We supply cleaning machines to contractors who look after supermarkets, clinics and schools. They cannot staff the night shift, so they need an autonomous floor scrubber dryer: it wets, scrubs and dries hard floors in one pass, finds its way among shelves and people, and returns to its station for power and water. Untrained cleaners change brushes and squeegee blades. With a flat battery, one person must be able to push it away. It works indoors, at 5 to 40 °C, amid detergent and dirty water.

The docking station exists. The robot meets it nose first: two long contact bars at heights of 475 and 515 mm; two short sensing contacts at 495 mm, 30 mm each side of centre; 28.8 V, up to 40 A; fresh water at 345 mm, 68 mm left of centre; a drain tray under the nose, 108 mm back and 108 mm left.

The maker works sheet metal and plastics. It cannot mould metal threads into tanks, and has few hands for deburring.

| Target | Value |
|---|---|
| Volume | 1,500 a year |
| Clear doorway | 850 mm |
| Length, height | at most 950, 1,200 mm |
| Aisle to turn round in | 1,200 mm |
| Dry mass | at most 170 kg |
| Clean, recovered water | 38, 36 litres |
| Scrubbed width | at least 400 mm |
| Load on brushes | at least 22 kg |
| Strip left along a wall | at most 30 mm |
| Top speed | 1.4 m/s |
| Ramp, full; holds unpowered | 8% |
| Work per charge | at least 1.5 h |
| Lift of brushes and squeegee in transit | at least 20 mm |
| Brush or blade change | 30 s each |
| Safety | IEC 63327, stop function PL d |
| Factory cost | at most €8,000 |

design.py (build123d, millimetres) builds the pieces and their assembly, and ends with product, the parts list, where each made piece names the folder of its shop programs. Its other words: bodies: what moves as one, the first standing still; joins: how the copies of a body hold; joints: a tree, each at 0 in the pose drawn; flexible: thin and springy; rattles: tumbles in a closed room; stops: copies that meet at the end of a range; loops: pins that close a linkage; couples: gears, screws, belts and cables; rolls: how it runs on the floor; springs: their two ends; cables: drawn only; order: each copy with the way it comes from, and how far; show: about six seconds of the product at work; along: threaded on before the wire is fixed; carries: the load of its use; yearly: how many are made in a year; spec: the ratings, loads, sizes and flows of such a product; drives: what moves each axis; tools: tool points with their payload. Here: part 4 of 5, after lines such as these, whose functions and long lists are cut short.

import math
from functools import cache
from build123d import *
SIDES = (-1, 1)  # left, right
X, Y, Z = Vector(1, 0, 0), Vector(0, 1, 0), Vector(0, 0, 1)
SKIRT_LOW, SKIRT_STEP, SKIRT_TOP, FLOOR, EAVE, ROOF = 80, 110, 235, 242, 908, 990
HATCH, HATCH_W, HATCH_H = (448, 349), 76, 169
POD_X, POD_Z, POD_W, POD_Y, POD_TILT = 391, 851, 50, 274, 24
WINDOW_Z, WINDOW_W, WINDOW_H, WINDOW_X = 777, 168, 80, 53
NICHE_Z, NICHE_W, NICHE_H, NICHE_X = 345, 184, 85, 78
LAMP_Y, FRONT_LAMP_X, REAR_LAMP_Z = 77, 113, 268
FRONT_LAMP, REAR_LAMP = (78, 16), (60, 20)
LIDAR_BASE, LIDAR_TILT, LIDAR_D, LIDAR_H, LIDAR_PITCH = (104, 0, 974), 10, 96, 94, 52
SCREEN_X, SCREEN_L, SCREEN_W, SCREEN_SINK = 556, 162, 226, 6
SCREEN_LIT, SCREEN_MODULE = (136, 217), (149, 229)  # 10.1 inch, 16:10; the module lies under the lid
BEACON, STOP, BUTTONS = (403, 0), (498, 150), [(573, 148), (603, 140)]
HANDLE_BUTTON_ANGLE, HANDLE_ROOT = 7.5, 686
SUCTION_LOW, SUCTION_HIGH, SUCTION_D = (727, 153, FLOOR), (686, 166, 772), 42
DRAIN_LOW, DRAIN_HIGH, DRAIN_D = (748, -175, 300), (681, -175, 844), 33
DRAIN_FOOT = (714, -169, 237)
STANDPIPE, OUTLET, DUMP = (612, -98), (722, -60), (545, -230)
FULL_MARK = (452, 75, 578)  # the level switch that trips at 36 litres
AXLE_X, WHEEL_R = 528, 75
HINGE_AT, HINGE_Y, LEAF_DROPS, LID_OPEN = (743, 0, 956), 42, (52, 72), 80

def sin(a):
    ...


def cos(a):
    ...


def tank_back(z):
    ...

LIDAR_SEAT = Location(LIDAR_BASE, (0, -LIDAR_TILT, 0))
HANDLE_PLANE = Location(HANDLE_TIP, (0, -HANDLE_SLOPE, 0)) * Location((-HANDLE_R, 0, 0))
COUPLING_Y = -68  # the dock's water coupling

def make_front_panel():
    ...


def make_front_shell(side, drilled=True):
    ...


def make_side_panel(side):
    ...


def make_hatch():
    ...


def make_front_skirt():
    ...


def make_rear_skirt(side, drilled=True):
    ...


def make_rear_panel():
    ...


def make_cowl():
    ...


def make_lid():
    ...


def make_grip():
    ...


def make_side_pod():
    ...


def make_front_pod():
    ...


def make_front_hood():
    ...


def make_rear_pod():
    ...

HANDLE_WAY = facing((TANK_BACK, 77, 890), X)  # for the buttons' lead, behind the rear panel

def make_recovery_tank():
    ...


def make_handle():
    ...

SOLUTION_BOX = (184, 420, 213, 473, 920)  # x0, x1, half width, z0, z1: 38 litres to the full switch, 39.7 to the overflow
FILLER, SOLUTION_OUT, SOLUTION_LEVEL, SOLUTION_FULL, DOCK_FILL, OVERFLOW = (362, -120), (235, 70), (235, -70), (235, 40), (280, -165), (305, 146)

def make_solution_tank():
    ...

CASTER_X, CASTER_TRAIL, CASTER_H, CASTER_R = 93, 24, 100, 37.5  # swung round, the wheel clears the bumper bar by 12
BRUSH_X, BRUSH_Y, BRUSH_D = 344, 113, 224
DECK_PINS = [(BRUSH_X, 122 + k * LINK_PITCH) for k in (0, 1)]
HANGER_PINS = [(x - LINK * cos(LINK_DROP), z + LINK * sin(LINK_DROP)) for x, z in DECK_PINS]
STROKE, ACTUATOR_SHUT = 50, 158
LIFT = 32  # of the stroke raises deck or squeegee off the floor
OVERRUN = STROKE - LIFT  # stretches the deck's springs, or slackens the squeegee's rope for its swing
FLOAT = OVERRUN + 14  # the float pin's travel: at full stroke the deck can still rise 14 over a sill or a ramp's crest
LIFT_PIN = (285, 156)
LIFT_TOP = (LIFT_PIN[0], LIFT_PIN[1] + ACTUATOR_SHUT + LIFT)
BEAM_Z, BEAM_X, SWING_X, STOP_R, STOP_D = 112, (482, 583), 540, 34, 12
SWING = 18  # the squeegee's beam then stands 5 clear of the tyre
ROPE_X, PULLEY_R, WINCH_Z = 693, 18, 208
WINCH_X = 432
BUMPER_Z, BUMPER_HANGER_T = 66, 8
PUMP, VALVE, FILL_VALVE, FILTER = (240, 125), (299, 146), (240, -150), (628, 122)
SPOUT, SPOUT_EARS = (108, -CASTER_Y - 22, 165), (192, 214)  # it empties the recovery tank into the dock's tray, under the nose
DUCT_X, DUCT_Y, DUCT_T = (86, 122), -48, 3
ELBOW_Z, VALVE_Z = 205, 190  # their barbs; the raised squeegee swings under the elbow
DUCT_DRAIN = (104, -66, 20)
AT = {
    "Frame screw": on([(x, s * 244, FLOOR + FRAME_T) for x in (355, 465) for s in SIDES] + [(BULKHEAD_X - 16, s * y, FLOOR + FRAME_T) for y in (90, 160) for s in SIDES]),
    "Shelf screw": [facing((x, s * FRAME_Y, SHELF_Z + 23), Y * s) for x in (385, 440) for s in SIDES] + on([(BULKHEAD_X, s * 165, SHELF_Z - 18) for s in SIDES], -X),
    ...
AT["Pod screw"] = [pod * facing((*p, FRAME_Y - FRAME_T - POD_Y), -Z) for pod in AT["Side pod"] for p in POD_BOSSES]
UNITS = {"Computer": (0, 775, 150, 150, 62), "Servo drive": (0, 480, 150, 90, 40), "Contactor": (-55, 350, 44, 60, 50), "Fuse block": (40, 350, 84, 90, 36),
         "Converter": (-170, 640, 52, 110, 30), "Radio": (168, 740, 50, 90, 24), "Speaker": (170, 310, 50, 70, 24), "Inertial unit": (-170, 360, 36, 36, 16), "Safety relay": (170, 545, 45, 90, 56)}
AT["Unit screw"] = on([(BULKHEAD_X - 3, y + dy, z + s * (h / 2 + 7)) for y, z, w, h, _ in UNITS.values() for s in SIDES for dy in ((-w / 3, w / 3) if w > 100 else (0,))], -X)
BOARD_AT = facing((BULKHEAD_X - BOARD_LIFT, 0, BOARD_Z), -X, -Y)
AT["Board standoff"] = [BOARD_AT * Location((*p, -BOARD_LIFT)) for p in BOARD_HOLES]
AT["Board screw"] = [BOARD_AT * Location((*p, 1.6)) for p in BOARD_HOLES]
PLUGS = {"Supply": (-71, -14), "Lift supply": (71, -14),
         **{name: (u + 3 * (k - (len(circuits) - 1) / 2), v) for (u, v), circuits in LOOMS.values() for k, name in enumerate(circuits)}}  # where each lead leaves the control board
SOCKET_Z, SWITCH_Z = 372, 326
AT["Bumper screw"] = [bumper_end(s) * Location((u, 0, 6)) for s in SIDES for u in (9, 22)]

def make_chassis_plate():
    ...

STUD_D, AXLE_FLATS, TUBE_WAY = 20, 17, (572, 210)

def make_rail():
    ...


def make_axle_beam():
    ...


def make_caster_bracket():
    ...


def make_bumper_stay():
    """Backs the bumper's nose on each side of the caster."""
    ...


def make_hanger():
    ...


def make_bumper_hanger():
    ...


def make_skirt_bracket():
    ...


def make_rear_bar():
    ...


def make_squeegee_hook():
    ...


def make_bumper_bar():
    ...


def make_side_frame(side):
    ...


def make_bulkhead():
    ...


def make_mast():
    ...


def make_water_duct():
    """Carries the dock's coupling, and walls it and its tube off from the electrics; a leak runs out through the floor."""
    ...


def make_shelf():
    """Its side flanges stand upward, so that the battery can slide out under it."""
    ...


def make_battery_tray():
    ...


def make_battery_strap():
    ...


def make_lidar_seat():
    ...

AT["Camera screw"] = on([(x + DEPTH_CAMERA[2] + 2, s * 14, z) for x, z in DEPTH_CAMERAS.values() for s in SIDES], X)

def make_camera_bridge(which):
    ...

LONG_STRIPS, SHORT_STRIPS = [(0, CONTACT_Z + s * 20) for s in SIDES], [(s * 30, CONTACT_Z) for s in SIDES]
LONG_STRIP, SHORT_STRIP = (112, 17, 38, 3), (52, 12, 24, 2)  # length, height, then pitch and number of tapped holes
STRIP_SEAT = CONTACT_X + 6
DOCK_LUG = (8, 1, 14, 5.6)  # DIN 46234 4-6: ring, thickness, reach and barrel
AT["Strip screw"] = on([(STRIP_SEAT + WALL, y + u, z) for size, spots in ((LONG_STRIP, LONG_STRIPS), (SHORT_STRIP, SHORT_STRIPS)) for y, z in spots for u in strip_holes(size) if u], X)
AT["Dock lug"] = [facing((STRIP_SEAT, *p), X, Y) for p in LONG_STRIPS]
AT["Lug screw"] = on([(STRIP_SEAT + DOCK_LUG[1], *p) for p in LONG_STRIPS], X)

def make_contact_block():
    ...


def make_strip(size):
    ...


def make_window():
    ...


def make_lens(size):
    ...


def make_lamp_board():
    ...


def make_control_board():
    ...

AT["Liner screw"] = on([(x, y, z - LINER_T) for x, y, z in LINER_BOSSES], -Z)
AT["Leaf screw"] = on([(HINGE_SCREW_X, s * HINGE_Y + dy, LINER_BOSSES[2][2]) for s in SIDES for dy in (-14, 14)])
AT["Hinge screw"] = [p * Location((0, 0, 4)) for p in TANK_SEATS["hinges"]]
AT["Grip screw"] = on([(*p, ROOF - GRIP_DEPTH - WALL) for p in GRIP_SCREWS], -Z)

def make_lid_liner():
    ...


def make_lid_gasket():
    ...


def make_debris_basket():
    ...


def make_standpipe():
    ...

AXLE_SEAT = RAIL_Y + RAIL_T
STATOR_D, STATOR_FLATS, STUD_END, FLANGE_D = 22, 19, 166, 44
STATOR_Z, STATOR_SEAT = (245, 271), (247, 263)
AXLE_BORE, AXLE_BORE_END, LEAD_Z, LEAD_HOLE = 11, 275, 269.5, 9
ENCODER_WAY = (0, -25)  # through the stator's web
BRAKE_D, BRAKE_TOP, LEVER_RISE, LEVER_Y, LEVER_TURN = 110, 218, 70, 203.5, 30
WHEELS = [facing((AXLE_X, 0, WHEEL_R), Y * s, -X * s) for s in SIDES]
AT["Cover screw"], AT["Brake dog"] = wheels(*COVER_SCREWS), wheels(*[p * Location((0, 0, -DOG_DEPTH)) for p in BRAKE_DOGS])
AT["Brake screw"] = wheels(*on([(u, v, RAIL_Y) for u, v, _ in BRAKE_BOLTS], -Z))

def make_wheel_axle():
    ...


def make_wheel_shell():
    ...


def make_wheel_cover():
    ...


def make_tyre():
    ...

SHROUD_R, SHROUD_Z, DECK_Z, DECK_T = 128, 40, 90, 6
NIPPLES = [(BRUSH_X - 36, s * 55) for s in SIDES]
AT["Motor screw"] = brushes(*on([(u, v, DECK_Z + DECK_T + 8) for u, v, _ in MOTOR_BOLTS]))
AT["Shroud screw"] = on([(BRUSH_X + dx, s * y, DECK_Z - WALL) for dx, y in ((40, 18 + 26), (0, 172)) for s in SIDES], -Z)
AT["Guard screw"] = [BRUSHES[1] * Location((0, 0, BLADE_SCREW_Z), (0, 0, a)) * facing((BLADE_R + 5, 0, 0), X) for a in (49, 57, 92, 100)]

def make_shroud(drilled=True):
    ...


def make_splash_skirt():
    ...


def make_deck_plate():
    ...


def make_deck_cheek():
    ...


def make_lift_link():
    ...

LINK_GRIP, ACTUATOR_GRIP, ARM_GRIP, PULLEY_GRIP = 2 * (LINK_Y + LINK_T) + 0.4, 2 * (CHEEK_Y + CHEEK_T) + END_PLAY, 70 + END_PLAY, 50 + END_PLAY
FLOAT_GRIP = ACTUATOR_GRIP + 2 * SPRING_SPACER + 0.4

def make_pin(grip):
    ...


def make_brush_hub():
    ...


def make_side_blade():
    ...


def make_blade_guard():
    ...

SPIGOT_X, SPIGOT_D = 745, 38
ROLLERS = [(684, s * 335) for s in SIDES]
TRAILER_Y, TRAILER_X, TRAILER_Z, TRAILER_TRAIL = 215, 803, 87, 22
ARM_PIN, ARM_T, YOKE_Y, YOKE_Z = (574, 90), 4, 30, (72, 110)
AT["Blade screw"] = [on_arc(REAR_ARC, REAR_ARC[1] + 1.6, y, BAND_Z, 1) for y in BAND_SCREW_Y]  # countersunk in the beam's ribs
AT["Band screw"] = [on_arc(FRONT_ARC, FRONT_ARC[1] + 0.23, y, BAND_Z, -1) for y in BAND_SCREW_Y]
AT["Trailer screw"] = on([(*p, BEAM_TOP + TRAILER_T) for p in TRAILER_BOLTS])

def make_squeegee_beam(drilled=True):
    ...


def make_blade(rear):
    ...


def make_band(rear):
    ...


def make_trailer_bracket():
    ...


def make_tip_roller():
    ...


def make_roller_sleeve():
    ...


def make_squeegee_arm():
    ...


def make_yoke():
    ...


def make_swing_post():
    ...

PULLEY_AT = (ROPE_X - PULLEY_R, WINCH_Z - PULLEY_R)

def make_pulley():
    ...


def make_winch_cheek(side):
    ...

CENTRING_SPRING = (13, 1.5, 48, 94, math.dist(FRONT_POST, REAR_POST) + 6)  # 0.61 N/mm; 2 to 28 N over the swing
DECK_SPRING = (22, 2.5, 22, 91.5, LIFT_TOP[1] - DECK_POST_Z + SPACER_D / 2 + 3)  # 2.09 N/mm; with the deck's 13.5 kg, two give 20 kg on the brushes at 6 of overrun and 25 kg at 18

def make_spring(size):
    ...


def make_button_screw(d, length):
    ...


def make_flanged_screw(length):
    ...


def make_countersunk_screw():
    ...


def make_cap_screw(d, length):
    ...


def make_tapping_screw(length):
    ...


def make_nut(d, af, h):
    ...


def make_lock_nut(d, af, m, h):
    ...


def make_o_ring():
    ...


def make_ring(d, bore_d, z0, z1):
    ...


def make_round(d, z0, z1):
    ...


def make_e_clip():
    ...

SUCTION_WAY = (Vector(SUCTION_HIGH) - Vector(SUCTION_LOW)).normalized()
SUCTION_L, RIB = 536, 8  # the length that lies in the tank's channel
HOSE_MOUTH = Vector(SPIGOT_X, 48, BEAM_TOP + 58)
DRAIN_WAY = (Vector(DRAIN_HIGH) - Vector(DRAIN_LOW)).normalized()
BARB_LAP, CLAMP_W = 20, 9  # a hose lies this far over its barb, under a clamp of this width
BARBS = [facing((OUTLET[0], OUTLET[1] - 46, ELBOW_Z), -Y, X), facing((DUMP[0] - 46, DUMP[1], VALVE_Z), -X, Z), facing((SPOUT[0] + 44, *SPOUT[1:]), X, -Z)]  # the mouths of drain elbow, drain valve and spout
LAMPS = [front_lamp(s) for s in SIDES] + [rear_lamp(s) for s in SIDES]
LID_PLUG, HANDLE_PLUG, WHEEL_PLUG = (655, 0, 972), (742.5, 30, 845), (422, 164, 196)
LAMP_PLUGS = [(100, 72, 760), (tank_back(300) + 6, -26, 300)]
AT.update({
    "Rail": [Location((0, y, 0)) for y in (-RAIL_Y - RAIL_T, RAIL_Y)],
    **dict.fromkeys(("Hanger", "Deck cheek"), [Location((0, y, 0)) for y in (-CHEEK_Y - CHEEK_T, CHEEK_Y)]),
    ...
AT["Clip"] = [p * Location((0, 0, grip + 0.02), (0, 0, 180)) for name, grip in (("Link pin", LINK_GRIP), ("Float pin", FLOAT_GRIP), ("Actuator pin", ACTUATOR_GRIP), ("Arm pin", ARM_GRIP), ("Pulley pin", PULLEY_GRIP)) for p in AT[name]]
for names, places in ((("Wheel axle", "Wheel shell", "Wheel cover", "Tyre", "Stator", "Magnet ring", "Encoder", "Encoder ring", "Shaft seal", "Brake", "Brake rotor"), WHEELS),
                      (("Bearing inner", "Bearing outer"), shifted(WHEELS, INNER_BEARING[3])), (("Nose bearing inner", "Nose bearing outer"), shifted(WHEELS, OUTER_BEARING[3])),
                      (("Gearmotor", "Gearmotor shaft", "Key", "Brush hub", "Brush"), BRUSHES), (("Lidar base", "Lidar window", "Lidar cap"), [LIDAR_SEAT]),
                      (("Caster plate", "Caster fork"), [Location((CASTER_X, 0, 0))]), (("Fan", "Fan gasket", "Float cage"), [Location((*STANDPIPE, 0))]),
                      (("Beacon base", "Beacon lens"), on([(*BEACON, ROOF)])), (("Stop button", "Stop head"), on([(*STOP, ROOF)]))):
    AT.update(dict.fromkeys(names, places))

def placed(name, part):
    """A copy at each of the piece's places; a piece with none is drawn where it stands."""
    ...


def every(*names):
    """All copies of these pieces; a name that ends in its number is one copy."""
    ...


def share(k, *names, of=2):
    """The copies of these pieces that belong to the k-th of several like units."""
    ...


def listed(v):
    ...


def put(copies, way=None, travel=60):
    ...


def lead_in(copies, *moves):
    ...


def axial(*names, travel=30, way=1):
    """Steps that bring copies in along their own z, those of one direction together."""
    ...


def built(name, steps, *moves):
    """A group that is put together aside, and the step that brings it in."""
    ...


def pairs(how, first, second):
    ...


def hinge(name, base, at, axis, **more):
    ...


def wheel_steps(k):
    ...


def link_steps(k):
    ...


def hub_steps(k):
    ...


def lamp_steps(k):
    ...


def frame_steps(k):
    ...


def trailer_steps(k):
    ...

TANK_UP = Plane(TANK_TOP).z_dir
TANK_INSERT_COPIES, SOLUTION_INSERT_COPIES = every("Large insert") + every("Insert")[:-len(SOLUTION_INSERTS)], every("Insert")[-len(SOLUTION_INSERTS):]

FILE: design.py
ORDER = [
    put("Chassis plate"), put("Hanger", -Z, 150), put("Rail", -Z), put("Axle beam", -Z, 120), put(["Caster bracket", "Bumper hanger", "Skirt bracket"], -Z), put("Bumper stay", -X), *axial("Harness grommet", "Floor grommet", travel=15),
    put(["Caster plate", "Caster fork", "Caster wheel"], -Z), *axial("Caster screw"), put("Dump spout", -Y), *axial("Spout screw"),
    *wheel_steps(0), *wheel_steps(1),
    *built("winch", [put(["Actuator-2", "Actuator rod-2"]), put("Left winch cheek", -Y), put("Right winch cheek", Y), *axial("Actuator screw"), put("Pulley", X), put("Pulley pin", -Y, 70), put("Clip-8", -Z, 30)], -Z * 6, X * 400),
    *axial("Winch screw", travel=230), *built("fan", [put("Fan"), put("Fan gasket", Z), put("Fan mount", Z), put("Muffler", -X)], -Z * 10, X * 400), *axial("Fan screw", travel=230),
    *built("tail", [put("Rear bar"), put("Squeegee hook", X)], -Z * 60), *axial("Tail screw"),
    *built("deck", [
        put("Deck plate"), put("Deck cheek", Z), *[step for k in range(4) for step in link_steps(k)], put(["Link pin-3", "Link pin-4"], -Y, 120), put(["Clip-3", "Clip-4"], Z, 18),
        put(["Actuator-1", "Actuator rod-1"], Z), put(["Actuator spacer-3", "Actuator spacer-4"], -X), put("Actuator pin", -Y, 100), put("Clip-6", Z, 14), *axial("Nipple"),
        *built("shroud", [put("Shroud"), put("Splash skirt", -Z), put("Side blade", Y), put("Blade guard", Y), *axial("Guard screw"), *axial("Guard nut", travel=12)], -Z * 60), *axial("Shroud screw"),
        put(["Gearmotor", "Gearmotor shaft"], Z, 120), *axial("Motor screw"), lead_in("Key", X * 10, -Z * 90), *hub_steps(0), *hub_steps(1), put("Hub washer", -Z), *axial("Hub screw")], -Z * 400),
    put(["Link pin-1", "Link pin-2"], -Y, 112), put(["Clip-1", "Clip-2"], -X, 30), put(["Actuator spacer-1", "Actuator spacer-2"], Z), put("Spring spacer", Z), put("Float pin", -Y, 145), put("Clip-5", Z, 30),
    *axial("Deck anchor", travel=40), *axial("Anchor nut-6", "Anchor nut-7", travel=10), put("Deck spring", X),
    put(["Pump", "Solenoid valve"], Z), *axial("Wet screw", travel=130), put("Battery tray", Z), put("Battery", Z), *axial("Terminal boot", travel=14), *built("strap", [put("Battery strap"), put("Battery pad", -Z, 240)], Z * 240), *axial("Strap screw"),
    put("Bulkhead", Z), *axial("Bulkhead grommet", travel=10), *frame_steps(0), *frame_steps(1), *axial("Frame screw"),
    *built("solution", [put("Solution tank"), *axial(*SOLUTION_INSERT_COPIES, *every("Port grommet")[1:], "Overflow grommet", "Filler neck"), *axial("Tank fitting", "Level switch-2", "Full switch", "Fill elbow", "Overflow elbow", "Filler cap", travel=70),
                        put("Shelf", -Z), *axial("Solution washer", "Solution screw")], Z * 30, X * 400), *axial("Shelf screw"),
    put(list(UNITS), -X), *axial("Unit screw"), *axial("Board standoff"), put("Control board", -X), *axial("Board screw"),
    *built("sensors", [put("Mast"), *axial("Mast grommet"), *built("water inlet", [put("Water duct"), lead_in("Dock coupling", X * 14, Z * 70), *axial("Coupling nut")], -Z * 150), *axial("Duct screw"),
                       *built("contacts", [put("Contact block"), put(["Long contact", "Short contact"], -X), *axial("Strip screw", "Dock lug", "Lug screw")], -X * 40), *axial("Contact block screw"),
                       *built("low camera", [put("Low camera bridge"), put("Depth camera-1", -X), *axial(*share(0, "Camera screw"))], X * 130),
                       *built("high camera", [put("High camera bridge"), put("Depth camera-2", -X), *axial(*share(1, "Camera screw"))], X * 130), *axial("Bridge screw")], -X * 150), *axial("Mast screw"), put("Lead plug-2", Y, 80),
    *built("cowl", [put("Cowl"), *lamp_steps(0), *lamp_steps(1), put(["Lidar base", "Lidar window", "Lidar cap"], Plane(LIDAR_SEAT).z_dir), put("Lidar seat", -Z, 150), *axial("Lidar screw")], Z * 200), *axial("Seat screw", "Cowl screw"),
    *built("recovery", [put("Recovery tank"), *axial(*TANK_INSERT_COPIES), *built("handle", [put("Handle"), *axial("Handle button")], Plane(HANDLE_PLANE).x_dir * 150), *axial("Handle grommet", travel=12), *axial("Pipe grommet", "Port grommet-1"), *axial("Level switch-1", travel=70), put("Inlet elbow", X, 100),
                        lead_in("Inlet bend", -X * 30, -Y * 110, Z * 250), put("Hose clip", -Y), *axial("Clip screw")], Z * 30, X * 400), *axial("Tank washer", "Tank screw", "Tie washer", "Tie screw"),
    lead_in("Drain valve", -Z * 19, -Y * 120), lead_in(share(0, "Valve screw"), -Z * 68, -Y * 120), put("Drain elbow", -Z, 140), *axial(*share(1, "Valve screw"), travel=130), *axial("Hose clamp"),
    put("Standpipe", Z, 760), put(["Float cage", "Float ball"], Z, 200), put("Debris basket", TANK_UP, 200),
    put("Suction hose", -SUCTION_WAY, 620), *built("drain", [put("Drain hose"), put("Drain cap", DRAIN_WAY, 90)], Z * 6, -Y * 80),
    put("Left shell", -Y, 150), put("Right shell", Y, 150), *axial("Shell screw", "Nose screw"), put("Left panel", -Y), put("Right panel", Y), *axial("Side screw", travel=50), *built("hatch", [put("Hatch"), put("Hatch magnet", -Y, 20)], Y * 60),
    *built("face", [put("Front panel"), put("Window", -X), *built("front camera", [put("Front pod"), *axial("Camera-3", way=-1)], -X * 40),
                    *built("hood", [put("Front hood"), *axial("Range sensor-1")], -X * 40)], -X * 120), *axial("Front screw", travel=50),
    *axial("Skirt spacer"), put("Front skirt", -X, 420), put("Left skirt", -Y, 220), put("Right skirt", Y, 220), *axial("Skirt screw", "Rear bar screw"), lead_in("Rear bar nut", -X * 8, -Z * 120),
    *built("bumper", [put("Bumper bar"), put("Safety edge", -X)], -Z * 80), *axial("Edge cap", "Bumper screw"),
    *built("lid unit", [
        put("Lid"), put("Grip", Z), *axial("Grip screw"), put("Screen", -Z), put("Lid plug", -Z), put(["Beacon base", "Beacon lens"], Z), put(["Stop button", "Stop head"], Z), put("Button", Z), put(["Lid nut", "Button nut"], -Z),
        *built("liner", [put("Lid liner"), put("Lid gasket", -TANK_UP), put(["Hinge leaf", "Hinge flap"], -Z), *axial("Leaf screw")], -Z * 120), *axial("Liner screw")], Z * 150), *axial("Hinge screw", travel=130), put(["Lead plug-1", "Lead plug-3"], X, 30),
    *built("back", [put("Rear panel"), *lamp_steps(2), *lamp_steps(3), *built("rear sensor", [put("Rear pod"), *axial("Range sensor-2")], X * 40)], X * 120), *axial("Rear screw"),
    *built("squeegee mount", [put("Yoke"), *axial("Yoke bush", way=-1), put("Stop pin", Z), put("Squeegee arm", X), put("Arm pin", -Y, 90), put("Clip-7", Z, 30), *built("rope end", [put("Eye bolt"), {**put("Rope eye"), "in_place": "threaded"}], Z * 60),
                               *axial("Rear anchor", "Anchor nut-3", "Anchor nut-4", "Anchor nut-5")], -Z * 120),
    put("Swing post", -Z, 130), lead_in("Swing nut", Z * 17, Y * 100, Z * 5, X * 70, -Z * 140), *axial("Front anchor", travel=70), *[lead_in(f"Anchor nut-{k + 1}", Z * 21, X * 70, Y * s * 50, -Z * 140) for k, s in enumerate(SIDES)], put("Centring spring", -Z),
    put("Filter", -Z, 120), *axial("Filter screw", travel=130),
    *built("squeegee", [
        put("Squeegee beam"), put(["Rear blade", "Front blade"], -Z), put(["Rear band", "Front band"], -Z), *axial("Band screw", "Blade screw"), put("Roller washer", Z), put("Tip roller", Z), put("Roller sleeve", Z), *axial("Roller screw", travel=40),
        *trailer_steps(0), *trailer_steps(1), *axial("Trailer screw"), put("Trailer knob", Z), put("Squeegee elbow", Z, 30)], X * 200), *axial("Beam knob", travel=20),
    put("Brush", -Z),
]

BODIES = {
    "frame": [],
    "caster swivel": every("Caster fork"), "caster wheel": every("Caster wheel"),
    **{name + " wheel": share(k, "Wheel shell", "Wheel cover", "Tyre", "Magnet ring", "Encoder ring", "Cover ring", "Shaft seal", "Brake rotor", "Bearing outer", "Bore circlip", "Nose bearing outer", "Cover screw", "Brake dog") for k, name in enumerate(("left", "right"))},
    **{name + " brake release": share(k, "Brake lever") for k, name in enumerate(("left", "right"))},
    "lower links": share(0, "Lift link", "Link bush"), "upper links": share(1, "Lift link", "Link bush"),
    "deck": every("Deck plate", "Deck cheek", "Shroud", "Shroud screw", "Splash skirt", "Side blade", "Blade guard", "Guard screw", "Guard nut", "Gearmotor", "Motor screw", "Nipple",
                  "Link pin-3", "Link pin-4", "Actuator pin", "Clip-3", "Clip-4", "Clip-6", "Actuator spacer-3", "Actuator spacer-4"),
    "deck actuator": every("Actuator-1", "Float pin", "Clip-5", "Spring spacer", "Actuator spacer-1", "Actuator spacer-2"), "deck lift": ["Actuator rod-1"],
    **{name + " brush": share(k, "Gearmotor shaft", "Key", "Brush hub", "Hub magnet", "Drive pin", "Hub washer", "Hub screw", "Brush") for k, name in enumerate(("left", "right"))},
    "squeegee lift": ["Actuator rod-2"], "pulley": every("Pulley"),
    "squeegee swing": every("Yoke", "Yoke bush", "Stop pin", "Arm pin", "Clip-7"),
    "squeegee tilt": every("Squeegee arm", "Eye bolt", "Rope eye", "Rear anchor", "Anchor nut-3", "Anchor nut-4", "Anchor nut-5", "Blade screw", "Beam knob", "Squeegee beam", "Rear blade", "Front blade", "Rear band", "Front band", "Band screw", "Squeegee elbow",
                           "Roller washer", "Roller sleeve", "Roller screw", "Trailer bracket", "Trailer screw", "Trailer stem", "Trailer nut", "Trailer knob"),
    **{f"{name} {part}": share(k, piece) for k, name in enumerate(("left", "right")) for part, piece in (("tip roller", "Tip roller"), ("trailer swivel", "Trailer fork"), ("trailer wheel", "Trailer wheel"))},
    "lid": every("Lid", "Lid plug", "Grip", "Grip screw", "Screen", "Beacon base", "Beacon lens", "Stop button", "Stop head", "Lid nut", "Button", "Button nut", "Lid liner", "Lid gasket", "Liner screw", "Leaf screw", "Hinge flap"),
}

JOINS = [
    *pairs("weld", ["Rail", "Hanger", "Caster bracket", "Bumper hanger", "Skirt bracket"], ["Chassis plate"]), *pairs("weld", ["Rail"], ["Axle beam"]), *pairs("weld", ["Bumper stay"], ["Caster bracket"]), *pairs("weld", ["Squeegee hook"], ["Rear bar"]), *pairs("weld", ["Deck cheek"], ["Deck plate"]),  # MIG fillets
    *pairs("weld", ["Handle"], ["Recovery tank"]),  # hot plate
    *pairs("weld", TANK_INSERT_COPIES, ["Recovery tank"]), *pairs("weld", SOLUTION_INSERT_COPIES, ["Solution tank"]),
    *pairs("press", ["Pipe grommet", "Port grommet-1", "Handle grommet"], ["Recovery tank"]), *pairs("press", [*every("Port grommet")[1:], "Overflow grommet", "Filler neck"], ["Solution tank"]),
    *pairs("press", ["Inlet elbow", "Standpipe", "Drain elbow", "Drain valve"], ["Pipe grommet"]), *pairs("press", ["Level switch", "Tank fitting", "Full switch", "Fill elbow"], ["Port grommet"]),
    *pairs("press", ["Overflow elbow"], ["Overflow grommet"]), *pairs("press", ["Filler cap"], ["Filler neck"]), *pairs("press", ["Terminal boot"], ["Battery"]),
    *pairs("glue", ["Battery pad"], ["Battery strap"]), *pairs("linked", ["Rope eye"], ["Eye bolt"]), *pairs("glue", ["Float cage"], ["Standpipe"]), *pairs("glue", ["Inlet bend"], ["Inlet elbow"]), *pairs("press", ["Suction hose"], ["Inlet elbow"]), *pairs("press", ["Drain cap"], ["Drain hose"]),
    *pairs("clamp", ["Hose clip"], ["Drain hose"]), *pairs("press", ["Muffler", "Fan gasket"], ["Fan"]), *pairs("rests", ["Debris basket"], ["Recovery tank"]),
    *pairs("glue", ["Window", "Front pod", "Front hood"], ["Front panel"]), *pairs("glue", ["Rear pod", "Rear lens"], ["Rear panel"]), *pairs("glue", ["Front lens"], ["Cowl"]),
    *pairs("press", ["Harness grommet", "Floor grommet"], ["Chassis plate"]), *pairs("press", ["Bulkhead grommet"], ["Bulkhead"]), *pairs("press", ["Mast grommet"], ["Mast"]),
    *pairs("glue", ["Lamp board"], ["Front lens", "Rear lens"]), *pairs("glue", ["Camera"], ["Side pod", "Front pod"]), *pairs("glue", ["Range sensor"], ["Front hood", "Rear pod"]),
    *pairs("glue", ["Hatch magnet"], ["Hatch"]), *pairs("magnet", ["Hatch magnet"], ["Right frame"]), *pairs("glue", ["Safety edge"], ["Bumper bar"]), *pairs("glue", ["Screen"], ["Lid"]), *pairs("glue", ["Lid gasket"], ["Lid liner"]),
    *[join for a, b, how in (("Stator", "Wheel axle", "press"), ("Bearing inner", "Wheel axle", "press"), ("Brake dog", "Wheel cover", "press"), ("Bearing outer", "Wheel cover", "press"), ("Nose bearing outer", "Wheel shell", "press"),
                             ("Shaft seal", "Wheel cover", "press"), ("Cable seal", "Wheel axle", "press"), ("Lead sleeve", "Wheel axle", "press"),
                             ("Encoder", "Stator", "glue"), ("Encoder ring", "Wheel cover", "glue"), ("Magnet ring", "Wheel shell", "glue"), ("Tyre", "Wheel shell", "glue"),
                             ("Link bush", "Lift link", "press"), ("Hub magnet", "Brush hub", "glue"), ("Drive pin", "Brush hub", "press"), ("Hub magnet", "Brush", "magnet"), ("Splash skirt", "Shroud", "glue"),
                             ("Yoke bush", "Yoke", "press"), ("Stop pin", "Yoke", "press"), ("Squeegee elbow", "Squeegee beam", "press")) for join in pairs(how, [a], [b])],
]


def at_xz(point):
    return point[0], 0, point[1]


JOINTS = [
    hinge("caster swivel", "frame", (CASTER_X, 0, 88), Z), hinge("caster wheel", "caster swivel", (CASTER_X + CASTER_TRAIL, 0, CASTER_R), Y),
    hinge("lower links", "frame", at_xz(HANGER_PINS[0]), Y), hinge("upper links", "frame", at_xz(HANGER_PINS[1]), Y), hinge("deck", "lower links", at_xz(DECK_PINS[0]), Y),
    {"name": "deck float", "type": "turn-slide", "on": "frame", "moves": "deck actuator", "at": at_xz(LIFT_TOP), "axis": [0, 0, 1], "about": [0, 1, 0], "range": {"slide": [0, FLOAT]}},
    {"name": "deck lift", "type": "slide", "on": "deck actuator", "moves": "deck lift", "at": at_xz(LIFT_PIN), "axis": [0, 0, 1], "range": [-OVERRUN, LIFT], "after": {"deck float.slide": 0}},  # below 0 the floor holds the brushes, and the deck float rises instead
    {"name": "squeegee lift", "type": "slide", "on": "frame", "moves": "squeegee lift", "at": [WINCH_X, 0, WINCH_Z], "axis": [-1, 0, 0], "range": [-OVERRUN, LIFT]},
    hinge("pulley", "frame", at_xz(PULLEY_AT), Y), hinge("squeegee swing", "frame", (SWING_X, 0, 90), Z, range=[-SWING, SWING]), hinge("squeegee tilt", "squeegee swing", at_xz(ARM_PIN), -Y),
    hinge("lid", "frame", HINGE_AT, Y, range=[0, LID_OPEN], holds_by=["Hinge leaf-1", "Hinge flap-1"]),
    *[joint for k, (name, s) in enumerate(zip(("left", "right"), SIDES)) for joint in (
        hinge(name + " wheel", "frame", (AXLE_X, s * 255, WHEEL_R), -Y), hinge(name + " brush", "deck", (BRUSH_X, s * BRUSH_Y, DECK_Z), Z * s), hinge(name + " tip roller", "squeegee tilt", (*ROLLERS[k], 66), Z),
        hinge(name + " brake release", "frame", AT["Brake lever"][k].position, -Y, range=[0, LEVER_TURN], holds_by=share(k, "Brake", "Brake lever")),
        hinge(name + " trailer swivel", "squeegee tilt", (TRAILER_X, s * TRAILER_Y, 57), Z), hinge(name + " trailer wheel", name + " trailer swivel", (TRAILER_X + TRAILER_TRAIL, s * TRAILER_Y, 25), Y))],
]


# ---- Harness and tubes
# A lead holds all the cores of its load. Leads are tied to the frame every 150 mm and beside each plug, and the ties are not drawn
def cable(d, finish, *points):
    """A cable through points (x, y, z), on the frame unless a body is named first."""
    spots = [Vector(p[-3:]) for p in points]
    ways = [(b - a).normalized() for a, b in zip(spots, spots[1:])]
    return {"d": d, "finish": finish, "through": [[p[0] if len(p) > 3 else "frame", listed(spots[k]), listed((ways[max(k - 1, 0)] + ways[min(k, len(ways) - 1)]).normalized())] for k, p in enumerate(points)]}


def lead(d, *points):
    return cable(d, "black rubber", *points)


def tube(*points):
    return cable(8, "#d8e4e8 plastic", *points)


def carried(body, *points):
    return [(body, *p) for p in points]


def toward(side, *points):
    return [(x, side * y, z) for x, y, z in points]


def plug(name):
    """Out of a plug on the control board."""
    return [tuple((BOARD_AT * Location((*PLUGS[name], h))).position) for h in (10, 24)]


def lane(k, side, points):
    """The k-th cable's place in a bundle."""
    return toward(side, *[(x + 5 * (k % 3 - 1), y + 4 * (k // 3), z + 5 * (k % 3 - 1)) for x, y, z in points])


DOWN = [(129, 4, 545), (123, 4, 510), (123, 4, 400), (125, 4, 290), (139, 4, 250), (143, 8, 224)]  # the dry bay and its hole in the floor
UNDER = [(172, 66, 216), (240, 166, 216), (290, 172, 216), (370, 172, 216), (450, 172, 216)]  # along a rail
ASTERN = [(520, 120, 216), (580, 72, 214), (690, 60, 214), (750, 30, 212)]  # on to the rear bar


def aft(k, y, top, start=0):
    """Under the floor, through the rear bar and up behind the rear panel at y."""
    return [*lane(k, 1, DOWN[start:] + UNDER + ASTERN), (774, y, 220), (779, y, 233), (782.5, y, 246), *[(round(tank_back(z) + 6, 1), y, z) for z in (300, 460, 570, 670, 735, 805, 890) if z <= top]]


def into_lid(k, y, start=0):
    return [*aft(k, y, EAVE, start), (737, y, 935), (736.5, y, 957), (731, y, 963.6), *carried("lid", (716, y, 964), (696, y, 972), (LID_PLUG[0] + 15, y, LID_PLUG[2]))]


def from_lid_plug(d, y, *points):
    return lead(d, *carried("lid", (LID_PLUG[0] - 15, y, LID_PLUG[2] - 4), *points))


def end_of(place, way):
    """The upper or lower end of an in-line plug."""
    return place[0], place[1], place[2] + 13 * way


def to_brush(side, k):
    """Through bulkhead and floor to a brush motor: its power lead, then its signal lead."""
    return [*toward(side, (150, 70, 280 - 8 * k), (176, 72, 279 - 8 * k), (200, 60, 282 - 8 * k), (254, 53, 284 - 8 * k), (270, 63, 282 - 8 * k), (287, 77 + 5 * k, 266 - 5 * k), (294, 77 + 7 * k, 236)),
            *carried("deck", *toward(side, (280, 100 + 6 * k, 196), (286, BRUSH_Y + 6 * k, 172), (BRUSH_X - 42, BRUSH_Y + 6 * k, 170)))]


def wheel_leads(k, s):
    (x, y, z), hub = WHEEL_PLUG, lambda *points: [tuple((WHEELS[k] * Location(p)).position) for p in points]
    return [lead(9, *toward(s, (134, 20, 450), (116, 17, 434)), *lane(10, s, DOWN[2:] + UNDER[:3]), *toward(s, (340, 176, 204), (x - 44, y, z), (x - 28, y, z))),
            lead(9, *toward(s, (x + 28, y, z), (466, 166, 184), (474, 168, 150), (474, 164, 114), (484, 146, 88), (502, 128, 77), (522, 132, 75), (AXLE_X, 152, WHEEL_R), (AXLE_X, STUD_END, WHEEL_R), (AXLE_X, 185, WHEEL_R), (AXLE_X, 256, WHEEL_R))),
            *[lead(2.4, *hub((u, v / 2, 256), (u, v / 2, LEAD_Z - 5), (u, 4, LEAD_Z - 0.6 + v), (u, 12, LEAD_Z + v), (4 * u, 34, LEAD_Z))) for u, v in ((-2.3, 0), (0, -1.4), (2.3, 0))],  # the phases, 1.5 mm2 each
            lead(3.5, *hub((0, -2.4, 256), (0, -1.6, LEAD_Z - 3), (0, 4, LEAD_Z + 1.6), (0, 12, LEAD_Z + 1.8), (12, 22, 272), (24, 4, 272), (16, -19, 271), (3, -25, 267), (*ENCODER_WAY, 259), (*ENCODER_WAY, STATOR_SEAT[0]))),  # the sensors
            lead(4, *plug(("Left", "Right")[k] + " brake"), *lane(11, s, DOWN + UNDER), *toward(s, (470, 182, 176), (474, 180, 110), (492, 168, 58), (520, 168, 48), (AXLE_X, 186, 48), (AXLE_X, AXLE_SEAT, 48)))]


def from_lug(z):
    """Out of a dock lug's barrel, and round a bend of three diameters toward the mast."""
    x, y, r = STRIP_SEAT + DOCK_LUG[3] / 2, DOCK_LUG[2], 15
    return [(x, y, z), *[(x + r * (1 - cos(a)), y + 3 + r * sin(a), z) for a in (0, 30, 60, 90)], (70, 34, z)]


def over_barb(k):
    """A hose's end, from its barb's mouth to where it stops."""
    return [tuple((BARBS[k] * Location((0, 0, -h))).position) for h in (0, BARB_LAP)]


def side_camera_lead(s):
    return lead(3.5, *toward(s, (125, 75, 838), (125, 112, 836), (140, 170, 846), (176, 205, 850), (206, 216, 852), (305, 219, 854), (350, 234, 855), (386, 250, 855), (POD_X, 264, 853), (POD_X, 276, 851)))


def behind(lamp):
    """The wire pads of a lamp's board."""
    return tuple((lamp * Location((0, 0, -6.6))).position)


def in_handle(*points):
    """Points in the handle's loop, by radius and angle."""
    return [tuple((HANDLE_PLANE * Location((r * cos(a), r * sin(a), 0))).position) for r, a in points]


RED, HOSE, FLOOR_TUBE = "red rubber", "#141416 rubber", [(305, 76, 266), (305, 74, 236)]
CABLES = [
    # supply and charging
    cable(7, RED, (312, 70, 414), (302, 70, 414), (288, 84, 412), (290, 130, 395), (330, 196, 366), (420, 200, 334), (446, 210, SWITCH_Z), (HATCH[0], 228, SWITCH_Z)),
    cable(7, RED, (HATCH[0], 232, SWITCH_Z - 11), (436, 222, 300), (340, 204, 320), (290, 150, 356), (215, 98, 392), (176, 96, 396), (158, 97, 384), (154, 82, 370)),
    lead(7, (312, -70, 414), (302, -70, 414), (286, -58, 415), (270, -20, 416), (225, 80, 412), (176, 90, 408), (150, 88, 412), (146, 70, 406), (146, 62, 395)),
    lead(9, (HATCH[0], 236, SOCKET_Z), (444, 214, SOCKET_Z + 2), (410, 200, 386), (320, 186, 400), (220, 112, 410), (176, 100, 406), (146, 100, 390), (146, 96, 360), (148, 82, 348)),
    lead(3, (HATCH[0], 236, SOCKET_Z + 8), (442, 214, 384), (410, 198, 396), (320, 182, 410), (220, 108, 418), (176, 96, 412), (140, 86, 430), (124, 36, 530), *plug("Charger")[::-1]),
    *[cable(5, colour, *from_lug(z), (104, 46 + dy, z - 30), (116, 50 + dy, 400), (124, 50 + dy, 376), (138, 50 + dy, 372)) for (_, z), colour, dy in zip(LONG_STRIPS, ("black rubber", RED), (0, 10))],
    *[lead(2, (STRIP_SEAT + 5, y * 0.6, z), (70, y * 0.5, z + 2), (110, 18, 545), *plug("Dock sense")[::-1]) for y, z in SHORT_STRIPS],
    lead(3, *plug("Dock relay"), (128, 30, 540), (126, 34, 420), (130, 34, 392), (138, 34, 386)),
    *[cable(7, RED, (150, -2, z), (148, -17, z), (148, -33, z)) for z in (332, 368)],
    *[cable(5, colour, (146, y, 395), (144, y, 415), (146, y, 435)) for y, colour in ((14, RED), (26, "black rubber"))],
    lead(5, (138, 72, 385), (120, 76, 400), (122, 80, 520), *plug("Supply")[::-1]),
    lead(5, (138, 10, 378), (120, -14, 400), (114, -66, 440), (118, -74, 560), *plug("Lift supply")[::-1]),
    lead(5, (138, 8, 388), (130, 2, 392), (126, -20, 402), (126, -80, 410), (128, -112, 414), (140, -156, 470), (152, -170, 560), (154, -170, 585)),
    lead(5, (154, -170, 695), (150, -164, 715), (132, -136, 690), (127, -112, 666), (130, -92, 690), (134, -75, 716)),
    # safety relay: board, contactor and its mirror contact, safe torque off, safety edge, stop and reset
    *[lead(3, *plug(name), (128 + 4 * k, 80, 656), (128 + 4 * k, 112, 656), (130 + 4 * k, 154, 636), (132 + 4 * k, 168, 606), (132 + 4 * k, 170, 590)) for k, name in enumerate(("Safety relay", "Stop", "Edge"))],
    lead(3, *plug("Contactor"), (124, 10, 620), (120, -44, 530), (122, -52, 420), (134, -55, 394), (136, -55, 380)),
    lead(3, (126, 180, 500), (124, 166, 474), (118, 112, 450), (112, 0, 424), (128, -38, 402), (136, -44, 380)),
    lead(4, (144, 160, 500), (142, 150, 482), (138, 112, 478), (146, 90, 478), (150, 75, 478)),
    lead(3, (126, 170, 500), (122, 156, 478), (116, 112, 464), (114, 40, 440), *lane(1, 1, DOWN[2:]), (150, 80, 200), (176, 215, 150), (184, 240, 96), (186, 260, BUMPER_Z + 9)),
    lead(4, (126, 160, 500), (122, 148, 484), (116, 112, 476), (114, 40, 452), *into_lid(7, 0, 2)), from_lid_plug(4, 8, (632, 14, 963), (600, 90, 958), (STOP[0] + 30, STOP[1] - 22, 954), (STOP[0] + 8, STOP[1] - 6, 954)),
    from_lid_plug(3, 11, (629, 22, 964), (620, 96, 964), (BUTTONS[0][0] + 13, BUTTONS[0][1] - 29, 966), (BUTTONS[0][0] + 1, BUTTONS[0][1] - 9.4, 966)),
    # drives
    *wheel_leads(0, -1), *wheel_leads(1, 1),
    *[lead(6, (152, 40 + s * 30, 305), (152, 40 + s * 30 - 8 * (s < 0), 290), *to_brush(s, 0)) for s in SIDES],
    *[lead(3, *plug(name + " brush"), (124, -24, 530), (120, -18, 400), (124, -16, 300), (130, s * 36, 278), *to_brush(s, 1)) for name, s in zip(("Left", "Right"), SIDES)],
    lead(7, (138, 6, 318), (128, 2, 312), *lane(4, -1, DOWN[3:] + UNDER), (560, -172, 204), (590, -168, 172), (600, -138, 166)),
    lead(3, *plug("Fan"), *lane(3, -1, DOWN + UNDER), (556, -166, 198), (582, -162, 168), (594, -136, 160)),
    lead(5, *plug("Deck lift"), (124, -80, 520), (140, -92, 424), (176, -92, 404), (205, -50, 385), (212, -6, 350), *carried("deck actuator", (214, 0, 309), (230, 0, 285))),
    lead(5, *plug("Squeegee lift"), *lane(0, -1, DOWN + UNDER[:3]), (376, -172, 213), (404, -144, 214), (412, -90, 204), (418, -20, 172), (WINCH_X + 14, -8, 165)),
    # pump, valves and level switches
    lead(4, *plug("Pump"), (124, 70, 520), (140, 88, 426), (176, 86, 398), (214, 66, 340), (234, 52, 300), (240, 65, 288)),
    lead(4, *plug("Valve"), (120, 66, 520), (136, 90, 420), (176, 90, 393), (240, 116, 366), (290, 142, 338), (*VALVE, FLOOR + 72)),
    lead(4, *plug("Fill valve"), (124, 20, 545), (120, -72, 500), (138, -98, 424), (176, -100, 402), (216, -130, 380), (238, -148, 340), (*FILL_VALVE, FLOOR + 72)),
    lead(4, *plug("Drain valve"), *lane(2, -1, DOWN + UNDER), (550, -174, 216), (570, -184, 212), (TUBE_WAY[0], -200, TUBE_WAY[1]), (TUBE_WAY[0], DUMP[1] + 14, TUBE_WAY[1])),
    lead(3, *plug("Solution level"), (126, 84, 520), (146, 92, 432), (176, 92, 413), (200, 64, 426), (222, -40, 436), (234, -68, 448), (*SOLUTION_LEVEL, SOLUTION_BOX[3] - 8)),
    lead(3, *plug("Solution full"), (116, 60, 590), (104, 60, 690), (102, 58, 850), (130, 56, 900), (176, 48, 932), (220, 42, 944), (233, 40, 938), (*SOLUTION_FULL, SOLUTION_BOX[4] + 8)),
    lead(3, *plug("Recovery level"), (122, 78, 520), (144, 86, 432), (176, 88, 412), (280, 96, 452), (320, 90, 465), *[(x, FULL_MARK[1], z) for x, z in ((350, 465.8), (420, 465.8), (444, 465.8), (456, 466), (463, 474), (452, 520), (438, 559), (445.6, 573))]),
    # sensors and computer
    lead(4, *plug("Bus"), (140, 0, 545), (146, 0, 525)), lead(4, *plug("Computer"), (138, 0, 680), (140, 0, 700)),
    lead(3, (146, -75, 460), (136, -96, 440), (122, -112, 404), (140, -150, 400), (158, -170, 366)),
    lead(3, (122, -50, 700), (112, -62, 660), (106, -84, 520), (110, -98, 430), (114, -112, 402), (134, -152, 392), (158, -170, 356)),
    lead(4, (140, 75, 812), (132, 96, 818), (128, 112, 822), (140, 150, 812), (158, 166, 785)), lead(3, (134, 75, 716), (130, 92, 690), (127, 112, 668), (144, 134, 646), (154, 141, 600), (154, 141, 480), (154, 160, 400), (158, 168, 345)),
    lead(6, (126, 0, 850), (122, 0, 890), (109, 0, 945), tuple(LIDAR_BASE)),
    lead(3.5, (120, -20, 850), (108, -14, 874), (84, -2, 884), (60, 0, 885), (46, 0, 889), (36, 0, 890.5)), *[side_camera_lead(s) for s in SIDES],
    lead(3.5, (112, 54, 832), (86, 42, 830), (62, 40, 830), (48, 40, 835), (33, 38, 838)),
    lead(4, (112, 42, 760), (98, 36, 770), (84, 36, WINDOW_Z)), lead(4, (122, 60, 700), (106, 56, 660), (104, 44, 420), (116, 38, 366), (107, 36, NICHE_Z + 4)),
    lead(3, (124, 24, 700), (112, 20, 660), *aft(4, -15, 670), (737, -15, 715), (741, -15, 737), (756, -15, 733)),
    # lamps, handle and lid: each cover parts from the loom at an in-line plug
    lead(3, *plug("Front lamps"), (110, 20, 668), (100, 68, 710), end_of(LAMP_PLUGS[0], -1)),
    *[lead(3, end_of(LAMP_PLUGS[0], 1), (100, 70, 800), (98, s * 56 + 20, 846), (104, s * 80, 876), (124, s * LAMP_Y, 918), behind(lamp)) for s, lamp in zip(SIDES, LAMPS)],
    lead(3, *plug("Rear lamps"), *aft(0, -21, 0), (780.4, -25, 270), end_of(LAMP_PLUGS[1], -1)),
    *[lead(3, end_of(LAMP_PLUGS[1], 1), (774, s * 10 - 26, 326), (772.5, s * 36 - 14, 324), (774.5, s * 64, 296), (777.5, s * 74, 276), behind(lamp)) for s, lamp in zip(SIDES, LAMPS[2:])],

    lead(4, *plug("Handle"), *aft(2, 16, 805), (745, 27, 820), end_of(HANDLE_PLUG, -1)),
    lead(4, end_of(HANDLE_PLUG, 1), (741, 38, 869), (739.5, 58, 873), (738, 70, 879), (737, 76, 887), *[tuple((HANDLE_WAY * Location((0, 0, h))).position) for h in (3, -4, -14)], (700, 100, 896), (664, 170, 912), *in_handle((226, 66), (239, 58), (240, 44), (240, 30), (240, 16))),
    *[lead(2.5, *in_handle((240, 16), (239, 4 + s * 7), (247, s * HANDLE_BUTTON_ANGLE))) for s in SIDES],
    lead(3, (124, -24, 700), (112, -10, 660), *into_lid(5, -8)), lead(3, *carried("lid", (LID_PLUG[0] - 15, -8, 974), (SCREEN_X + SCREEN_MODULE[0] / 2, -8, 974))),
    lead(3, *plug("Beacon"), *into_lid(6, -4)), from_lid_plug(3, -4, (630, -4, 964), (500, -4, 962), (472, -4, 970), (456, -3, 979), (440, -2, 980), (BEACON[0] + 11, 0, 976)),
    *[one for k, (name, (x, y)) in enumerate(zip(("Start", "Pause"), BUTTONS)) for one in (
        lead(3, *plug(name), *into_lid(8 + k, 4 + 4 * k)), from_lid_plug(3, 14 + 5 * k, (634, 28 + 8 * k, 964), (626, 100 + 8 * k, 964), (x + 18, y - 26, 966), (x + 5, y - 8, 966)))],
    # filling: the dock's water goes under the floor, round the electrics, to the fill valve; the overflow also ends under the floor
    tube((DUCT_X[0] + 12, COUPLING_Y, NICHE_Z - 24), (99, COUPLING_Y, 290), (*DUCT_DRAIN[:2], 240), (116, -66, 212), (150, -68, 202), (260, -78, 204), (292, -86, 216), (301, -88, 242), (292, -92, 274), (262, -98, 278), (243, -108, 266), (FILL_VALVE[0], FILL_VALVE[1] + 24, 264)),
    tube((FILL_VALVE[0], FILL_VALVE[1] - 24, 264), (240, -200, 268), (240, -226, 304), (250, -228, 480), (272, -228, 860), (DOCK_FILL[0], -223, 912), (DOCK_FILL[0], -208, 930), (DOCK_FILL[0], DOCK_FILL[1] - 28, SOLUTION_BOX[4] + 12)),
    cable(20, "#d8e4e8 plastic", (OVERFLOW[0], OVERFLOW[1] + 28, SOLUTION_BOX[4] + 17.5), (OVERFLOW[0], 200, 933), (OVERFLOW[0], 226, 910), (OVERFLOW[0], 236, 870), (302, 236, 780), (296, 232, 480), (293.5, 226, 290), (293.5, 226, 250), (293.5, 226, 190)),
    # solution: tank, strainer, valve, pump, brushes
    tube((*SOLUTION_OUT, 453), (238, 78, 426), (280, 170, 380), (308, 214, 310), (307.5, 221.5, 260), (307.5, 221.5, 232), (330, 220, 212), (450, 220, 214), (540, 220, 214), (562, 210, 214), (568, 190, 214), (569, 156, 212), (577, 137, 212), (FILTER[0] - 36, FILTER[1] + 10, 212)),
    tube((FILTER[0] - 36, FILTER[1] - 10, 212), (572, 114, 211), (558, 138, 206), (572, 176, 205), (576, 200, 205), (562, 226, 204), (520, 231, 204), (450, 231, 204), (332, 231, 206), (307.5, 230.5, 230), (307.5, 229, 250), (302, 206, 266), (VALVE[0], VALVE[1] + 24, 264)),
    tube((VALVE[0], VALVE[1] - 24, 264), (297, 102, 274), (288, 98, 310), (262, 130, 328), (230, 190, 326), (222, 222, 300), (PUMP[0] - 16, PUMP[1] + 70, 282)),
    tube((PUMP[0] + 16, PUMP[1] + 70, 282), (262, 218, 292), (274, 204, 322), (280, 140, 326), (303, 88, 312), *FLOOR_TUBE, *carried("deck", (296, 74, 170), (*NIPPLES[1], 132), (*NIPPLES[1], 114))),
    tube((PUMP[0] + 2, PUMP[1] + 70, 282), (246, 224, 298), (256, 200, 340), (256, 110, 392), (256, 0, 402), (266, -80, 396), (298, -90, 344), *toward(-1, *FLOOR_TUBE), *carried("deck", (296, -74, 170), (*NIPPLES[0], 132), (*NIPPLES[0], 114))),
    # each hose is one length, whose slack end is drawn as a cable, and the squeegee's rope is looped through the rod's eye
    cable(SUCTION_D - 2, HOSE, tuple(Vector(SUCTION_HIGH) - SUCTION_WAY * SUCTION_L), (726, 154, 200), (728, 161, 160), (740, 167, 125), *carried("squeegee tilt", (756, 140, 116), (754, 106, 118), (746, 78, 116), (SPIGOT_X, HOSE_MOUTH.Y + 6, HOSE_MOUTH.Z), tuple(HOSE_MOUTH - Y * 18))),
    cable(DRAIN_D - 1, HOSE, DRAIN_FOOT, (710, -163, 219), (715, -144, 206), (OUTLET[0], -120, ELBOW_Z), *over_barb(0)),
    cable(DRAIN_D - 1, HOSE, *over_barb(1)[::-1], (460, DUMP[1], VALVE_Z - 2), (340, -228, 179), (264, -204, 170), (212, -140, 166), (176, -111, SPOUT[2]), *over_barb(2)),
    cable(2.5, "stainless steel", ("squeegee lift", WINCH_X + ACTUATOR_SHUT + LIFT + 11, 0, WINCH_Z), *[(PULLEY_AT[0] + PULLEY_R * sin(a), 0, PULLEY_AT[1] + PULLEY_R * cos(a)) for a in range(0, 91, 15)], (ROPE_X, 0, 175), ("squeegee tilt", ROPE_X, 0, 111.5)),
]


if __name__ == "__main__":
    assembly = Compound(children=[
        *placed("Chassis plate", make_chassis_plate()),  # Chassis plate
        *placed("Rail", make_rail()),  # Rail
        *placed("Axle beam", make_axle_beam()),  # Axle beam
        *placed("Caster bracket", make_caster_bracket()),  # Caster bracket
        *placed("Hanger", make_hanger()),  # Hanger
        *placed("Bumper hanger", make_bumper_hanger()),  # Bumper hanger
        *placed("Skirt bracket", make_skirt_bracket()),  # Skirt bracket
        *placed("Rear bar", make_rear_bar()),  # Rear bar
        *placed("Squeegee hook", make_squeegee_hook()),  # Squeegee hook
        *placed("Bumper bar", make_bumper_bar()),  # Bumper bar
        *placed("Bumper stay", make_bumper_stay()),  # Bumper stay
        *placed("Left frame", make_side_frame(-1)),  # Left frame
        *placed("Right frame", make_side_frame(1)),  # Right frame
        *placed("Bulkhead", make_bulkhead()),  # Bulkhead
        *placed("Mast", make_mast()),  # Mast
        *placed("Water duct", make_water_duct()),  # Water duct
        *placed("Shelf", make_shelf()),  # Shelf
        *placed("Battery tray", make_battery_tray()),  # Battery tray
        *placed("Battery strap", make_battery_strap()),  # Battery strap
        *placed("Lidar seat", make_lidar_seat()),  # Lidar seat
        *placed("Low camera bridge", make_camera_bridge("low")),  # Low camera bridge
        *placed("High camera bridge", make_camera_bridge("high")),  # High camera bridge
        *placed("Recovery tank", make_recovery_tank()),  # Recovery tank
        *placed("Handle", make_handle()),  # Handle
        *placed("Solution tank", make_solution_tank()),  # Solution tank
        *placed("Standpipe", make_standpipe()),  # Standpipe
        *placed("Debris basket", make_debris_basket()),  # Debris basket
        *placed("Front panel", make_front_panel()),  # Front panel
        *placed("Left shell", make_front_shell(-1)),  # Left shell
        *placed("Right shell", make_front_shell(1)),  # Right shell
        *placed("Left panel", make_side_panel(-1)),  # Left panel
        *placed("Right panel", make_side_panel(1)),  # Right panel
        *placed("Hatch", make_hatch()),  # Hatch
        *placed("Front skirt", make_front_skirt()),  # Front skirt
        *placed("Left skirt", make_rear_skirt(-1)),  # Left skirt
        *placed("Right skirt", make_rear_skirt(1)),  # Right skirt
        *placed("Rear panel", make_rear_panel()),  # Rear panel
        *placed("Cowl", make_cowl()),  # Cowl
        *placed("Lid", make_lid()),  # Lid
        *placed("Grip", make_grip()),  # Grip
        *placed("Side pod", make_side_pod()),  # Side pod
        *placed("Front pod", make_front_pod()),  # Front pod
        *placed("Front hood", make_front_hood()),  # Front hood
        *placed("Rear pod", make_rear_pod()),  # Rear pod
        *placed("Window", make_window()),  # Window
        *placed("Front lens", make_lens(FRONT_LAMP)),  # Front lens
        *placed("Rear lens", make_lens(REAR_LAMP)),  # Rear lens
        *placed("Contact block", make_contact_block()),  # Contact block
        *placed("Long contact", make_strip(LONG_STRIP)),  # Long contact
        *placed("Short contact", make_strip(SHORT_STRIP)),  # Short contact
        *placed("Control board", make_control_board()),  # Control board
        *placed("Lamp board", make_lamp_board()),  # Lamp board
        *placed("Lid liner", make_lid_liner()),  # Lid liner
        *placed("Lid gasket", make_lid_gasket()),  # Lid gasket
        *placed("Wheel axle", make_wheel_axle()),  # Wheel axle
        *placed("Wheel shell", make_wheel_shell()),  # Wheel shell
        *placed("Wheel cover", make_wheel_cover()),  # Wheel cover
        *placed("Tyre", make_tyre()),  # Tyre
        *placed("Shroud", make_shroud()),  # Shroud
        *placed("Splash skirt", make_splash_skirt()),  # Splash skirt
        *placed("Deck plate", make_deck_plate()),  # Deck plate
        *placed("Deck cheek", make_deck_cheek()),  # Deck cheek
        *placed("Lift link", make_lift_link()),  # Lift link
        *placed("Link pin", make_pin(LINK_GRIP)),  # Link pin
        *placed("Float pin", make_pin(FLOAT_GRIP)),  # Float pin
        *placed("Actuator pin", make_pin(ACTUATOR_GRIP)),  # Actuator pin
        *placed("Arm pin", make_pin(ARM_GRIP)),  # Arm pin
        *placed("Pulley pin", make_pin(PULLEY_GRIP)),  # Pulley pin
        *placed("Brush hub", make_brush_hub()),  # Brush hub
        *placed("Side blade", make_side_blade()),  # Side blade
        *placed("Blade guard", make_blade_guard()),  # Blade guard
        *placed("Squeegee beam", make_squeegee_beam()),  # Squeegee beam
        *placed("Rear blade", make_blade(True)),  # Rear blade
        *placed("Front blade", make_blade(False)),  # Front blade
        *placed("Rear band", make_band(True)),  # Rear band
        *placed("Front band", make_band(False)),  # Front band
        *placed("Trailer bracket", make_trailer_bracket()),  # Trailer bracket
        *placed("Tip roller", make_tip_roller()),  # Tip roller
        *placed("Roller sleeve", make_roller_sleeve()),  # Roller sleeve
        *placed("Squeegee arm", make_squeegee_arm()),  # Squeegee arm
        *placed("Yoke", make_yoke()),  # Yoke
        *placed("Swing post", make_swing_post()),  # Swing post
        *placed("Pulley", make_pulley()),  # Pulley
        *placed("Left winch cheek", make_winch_cheek(-1)),  # Left winch cheek
        *placed("Right winch cheek", make_winch_cheek(1)),  # Right winch cheek
        *placed("Centring spring", make_spring(CENTRING_SPRING)),  # Centring spring
        *placed("Deck spring", make_spring(DECK_SPRING)),  # Deck spring
        *placed("Frame screw", make_button_screw(6, 12)),  # Frame screw
        *placed("Shelf screw", make_button_screw(5, 10)),  # Shelf screw
        *placed("Mast screw", make_flanged_screw(8)),  # Mast screw
        *placed("Duct screw", make_flanged_screw(8)),  # Duct screw
        *placed("Nose screw", make_flanged_screw(8)),  # Nose screw
        *placed("Valve screw", make_cap_screw(5, 10)),  # Valve screw
        *placed("Filter screw", make_cap_screw(5, 10)),  # Filter screw
        *placed("Spout screw", make_cap_screw(5, 10)),  # Spout screw
        *placed("Deck anchor", make_cap_screw(6, 35)),  # Deck anchor
        *placed("Strap screw", make_button_screw(6, 12)),  # Strap screw
        *placed("Tank screw", make_cap_screw(8, 20)),  # Tank screw
        *placed("Tie screw", make_cap_screw(8, 16)),  # Tie screw
        *placed("Solution screw", make_cap_screw(5, 16)),  # Solution screw
        *placed("Caster screw", make_cap_screw(8, 12)),  # Caster screw
        *placed("Fan screw", make_cap_screw(5, 16)),  # Fan screw
        *placed("Winch screw", make_button_screw(6, 10)),  # Winch screw
        *placed("Tail screw", make_button_screw(6, 10)),  # Tail screw
        *placed("Actuator screw", make_button_screw(5, 10)),  # Actuator screw
        *placed("Wet screw", make_cap_screw(5, 10)),  # Wet screw
        *placed("Skirt screw", make_flanged_screw(12)),  # Skirt screw
        *placed("Rear bar screw", make_button_screw(4, 12)),  # Rear bar screw
        *placed("Shell screw", make_flanged_screw(8)),  # Shell screw
        *placed("Side screw", make_flanged_screw(8)),  # Side screw
        *placed("Front screw", make_flanged_screw(8)),  # Front screw
        *placed("Rear screw", make_button_screw(5, 12)),  # Rear screw
        *placed("Cowl screw", make_flanged_screw(8)),  # Cowl screw
        *placed("Seat screw", make_flanged_screw(8)),  # Seat screw
        *placed("Lidar screw", make_cap_screw(5, 14)),  # Lidar screw
        *placed("Contact block screw", make_tapping_screw(16)),  # Contact block screw
        *placed("Pod screw", make_tapping_screw(13)),  # Pod screw
        *placed("Liner screw", make_tapping_screw(13)),  # Liner screw
        *placed("Grip screw", make_tapping_screw(16)),  # Grip screw
        *placed("Bridge screw", make_button_screw(4, 6)),  # Bridge screw
        *placed("Camera screw", make_button_screw(4, 6)),  # Camera screw
        *placed("Strip screw", make_button_screw(4, 8)),  # Strip screw
        *placed("Lug screw", make_flanged_screw(6)),  # Lug screw
        *placed("Unit screw", make_button_screw(4, 8)),  # Unit screw
        *placed("Board screw", make_button_screw(3, 6)),  # Board screw
        *placed("Bumper screw", make_button_screw(5, 16)),  # Bumper screw
        *placed("Leaf screw", make_button_screw(5, 8)),  # Leaf screw
        *placed("Hinge screw", make_button_screw(5, 12)),  # Hinge screw
        *placed("Clip screw", make_button_screw(5, 12)),  # Clip screw
        *placed("Cover screw", make_cap_screw(4, 14)),  # Cover screw
        *placed("Brake screw", make_cap_screw(4, 14)),  # Brake screw
        *placed("Motor screw", make_cap_screw(6, 14)),  # Motor screw
        *placed("Shroud screw", make_button_screw(5, 8)),  # Shroud screw
        *placed("Guard screw", make_button_screw(4, 16)),  # Guard screw
        *placed("Band screw", make_button_screw(4, 10)),  # Band screw
        *placed("Trailer screw", make_button_screw(6, 12)),  # Trailer screw
        *placed("Roller screw", make_button_screw(6, 30)),  # Roller screw
        *placed("Hub screw", make_cap_screw(5, 12)),  # Hub screw
        *placed("Front anchor", make_cap_screw(6, 65)),  # Front anchor
        *placed("Rear anchor", make_cap_screw(6, 30)),  # Rear anchor
        *placed("Blade screw", make_countersunk_screw()),  # Blade screw
        *placed("Cover ring", make_o_ring()),  # Cover ring
        *placed("Rear bar nut", make_lock_nut(4, 7, 3.2, 5)),  # Rear bar nut
        *placed("Guard nut", make_lock_nut(4, 7, 3.2, 5)),  # Guard nut
        *placed("Axle nut", make_nut(STUD_D, 30, 18)),  # Axle nut
        *placed("Axle washer", make_ring(37, 21, 0, 3)),  # Axle washer
        *placed("Swing nut", make_lock_nut(12, 18, 10.8, 14.4)),  # Swing nut
        *placed("Anchor nut", make_nut(6, 10, 5.2)),  # Anchor nut
        *placed("Trailer nut", make_nut(8, 13, 6.8)),  # Trailer nut
        *placed("Clip", make_e_clip()),  # Clip
        *placed("Drive pin", make_round(8, 0, 20)),  # Drive pin
        *placed("Stop pin", make_round(STOP_D, 0, 30)),  # Stop pin
        *placed("Brake dog", make_round(6, 0, 14)),  # Brake dog
        *placed("Hub magnet", make_round(15, 0, 4)),  # Hub magnet
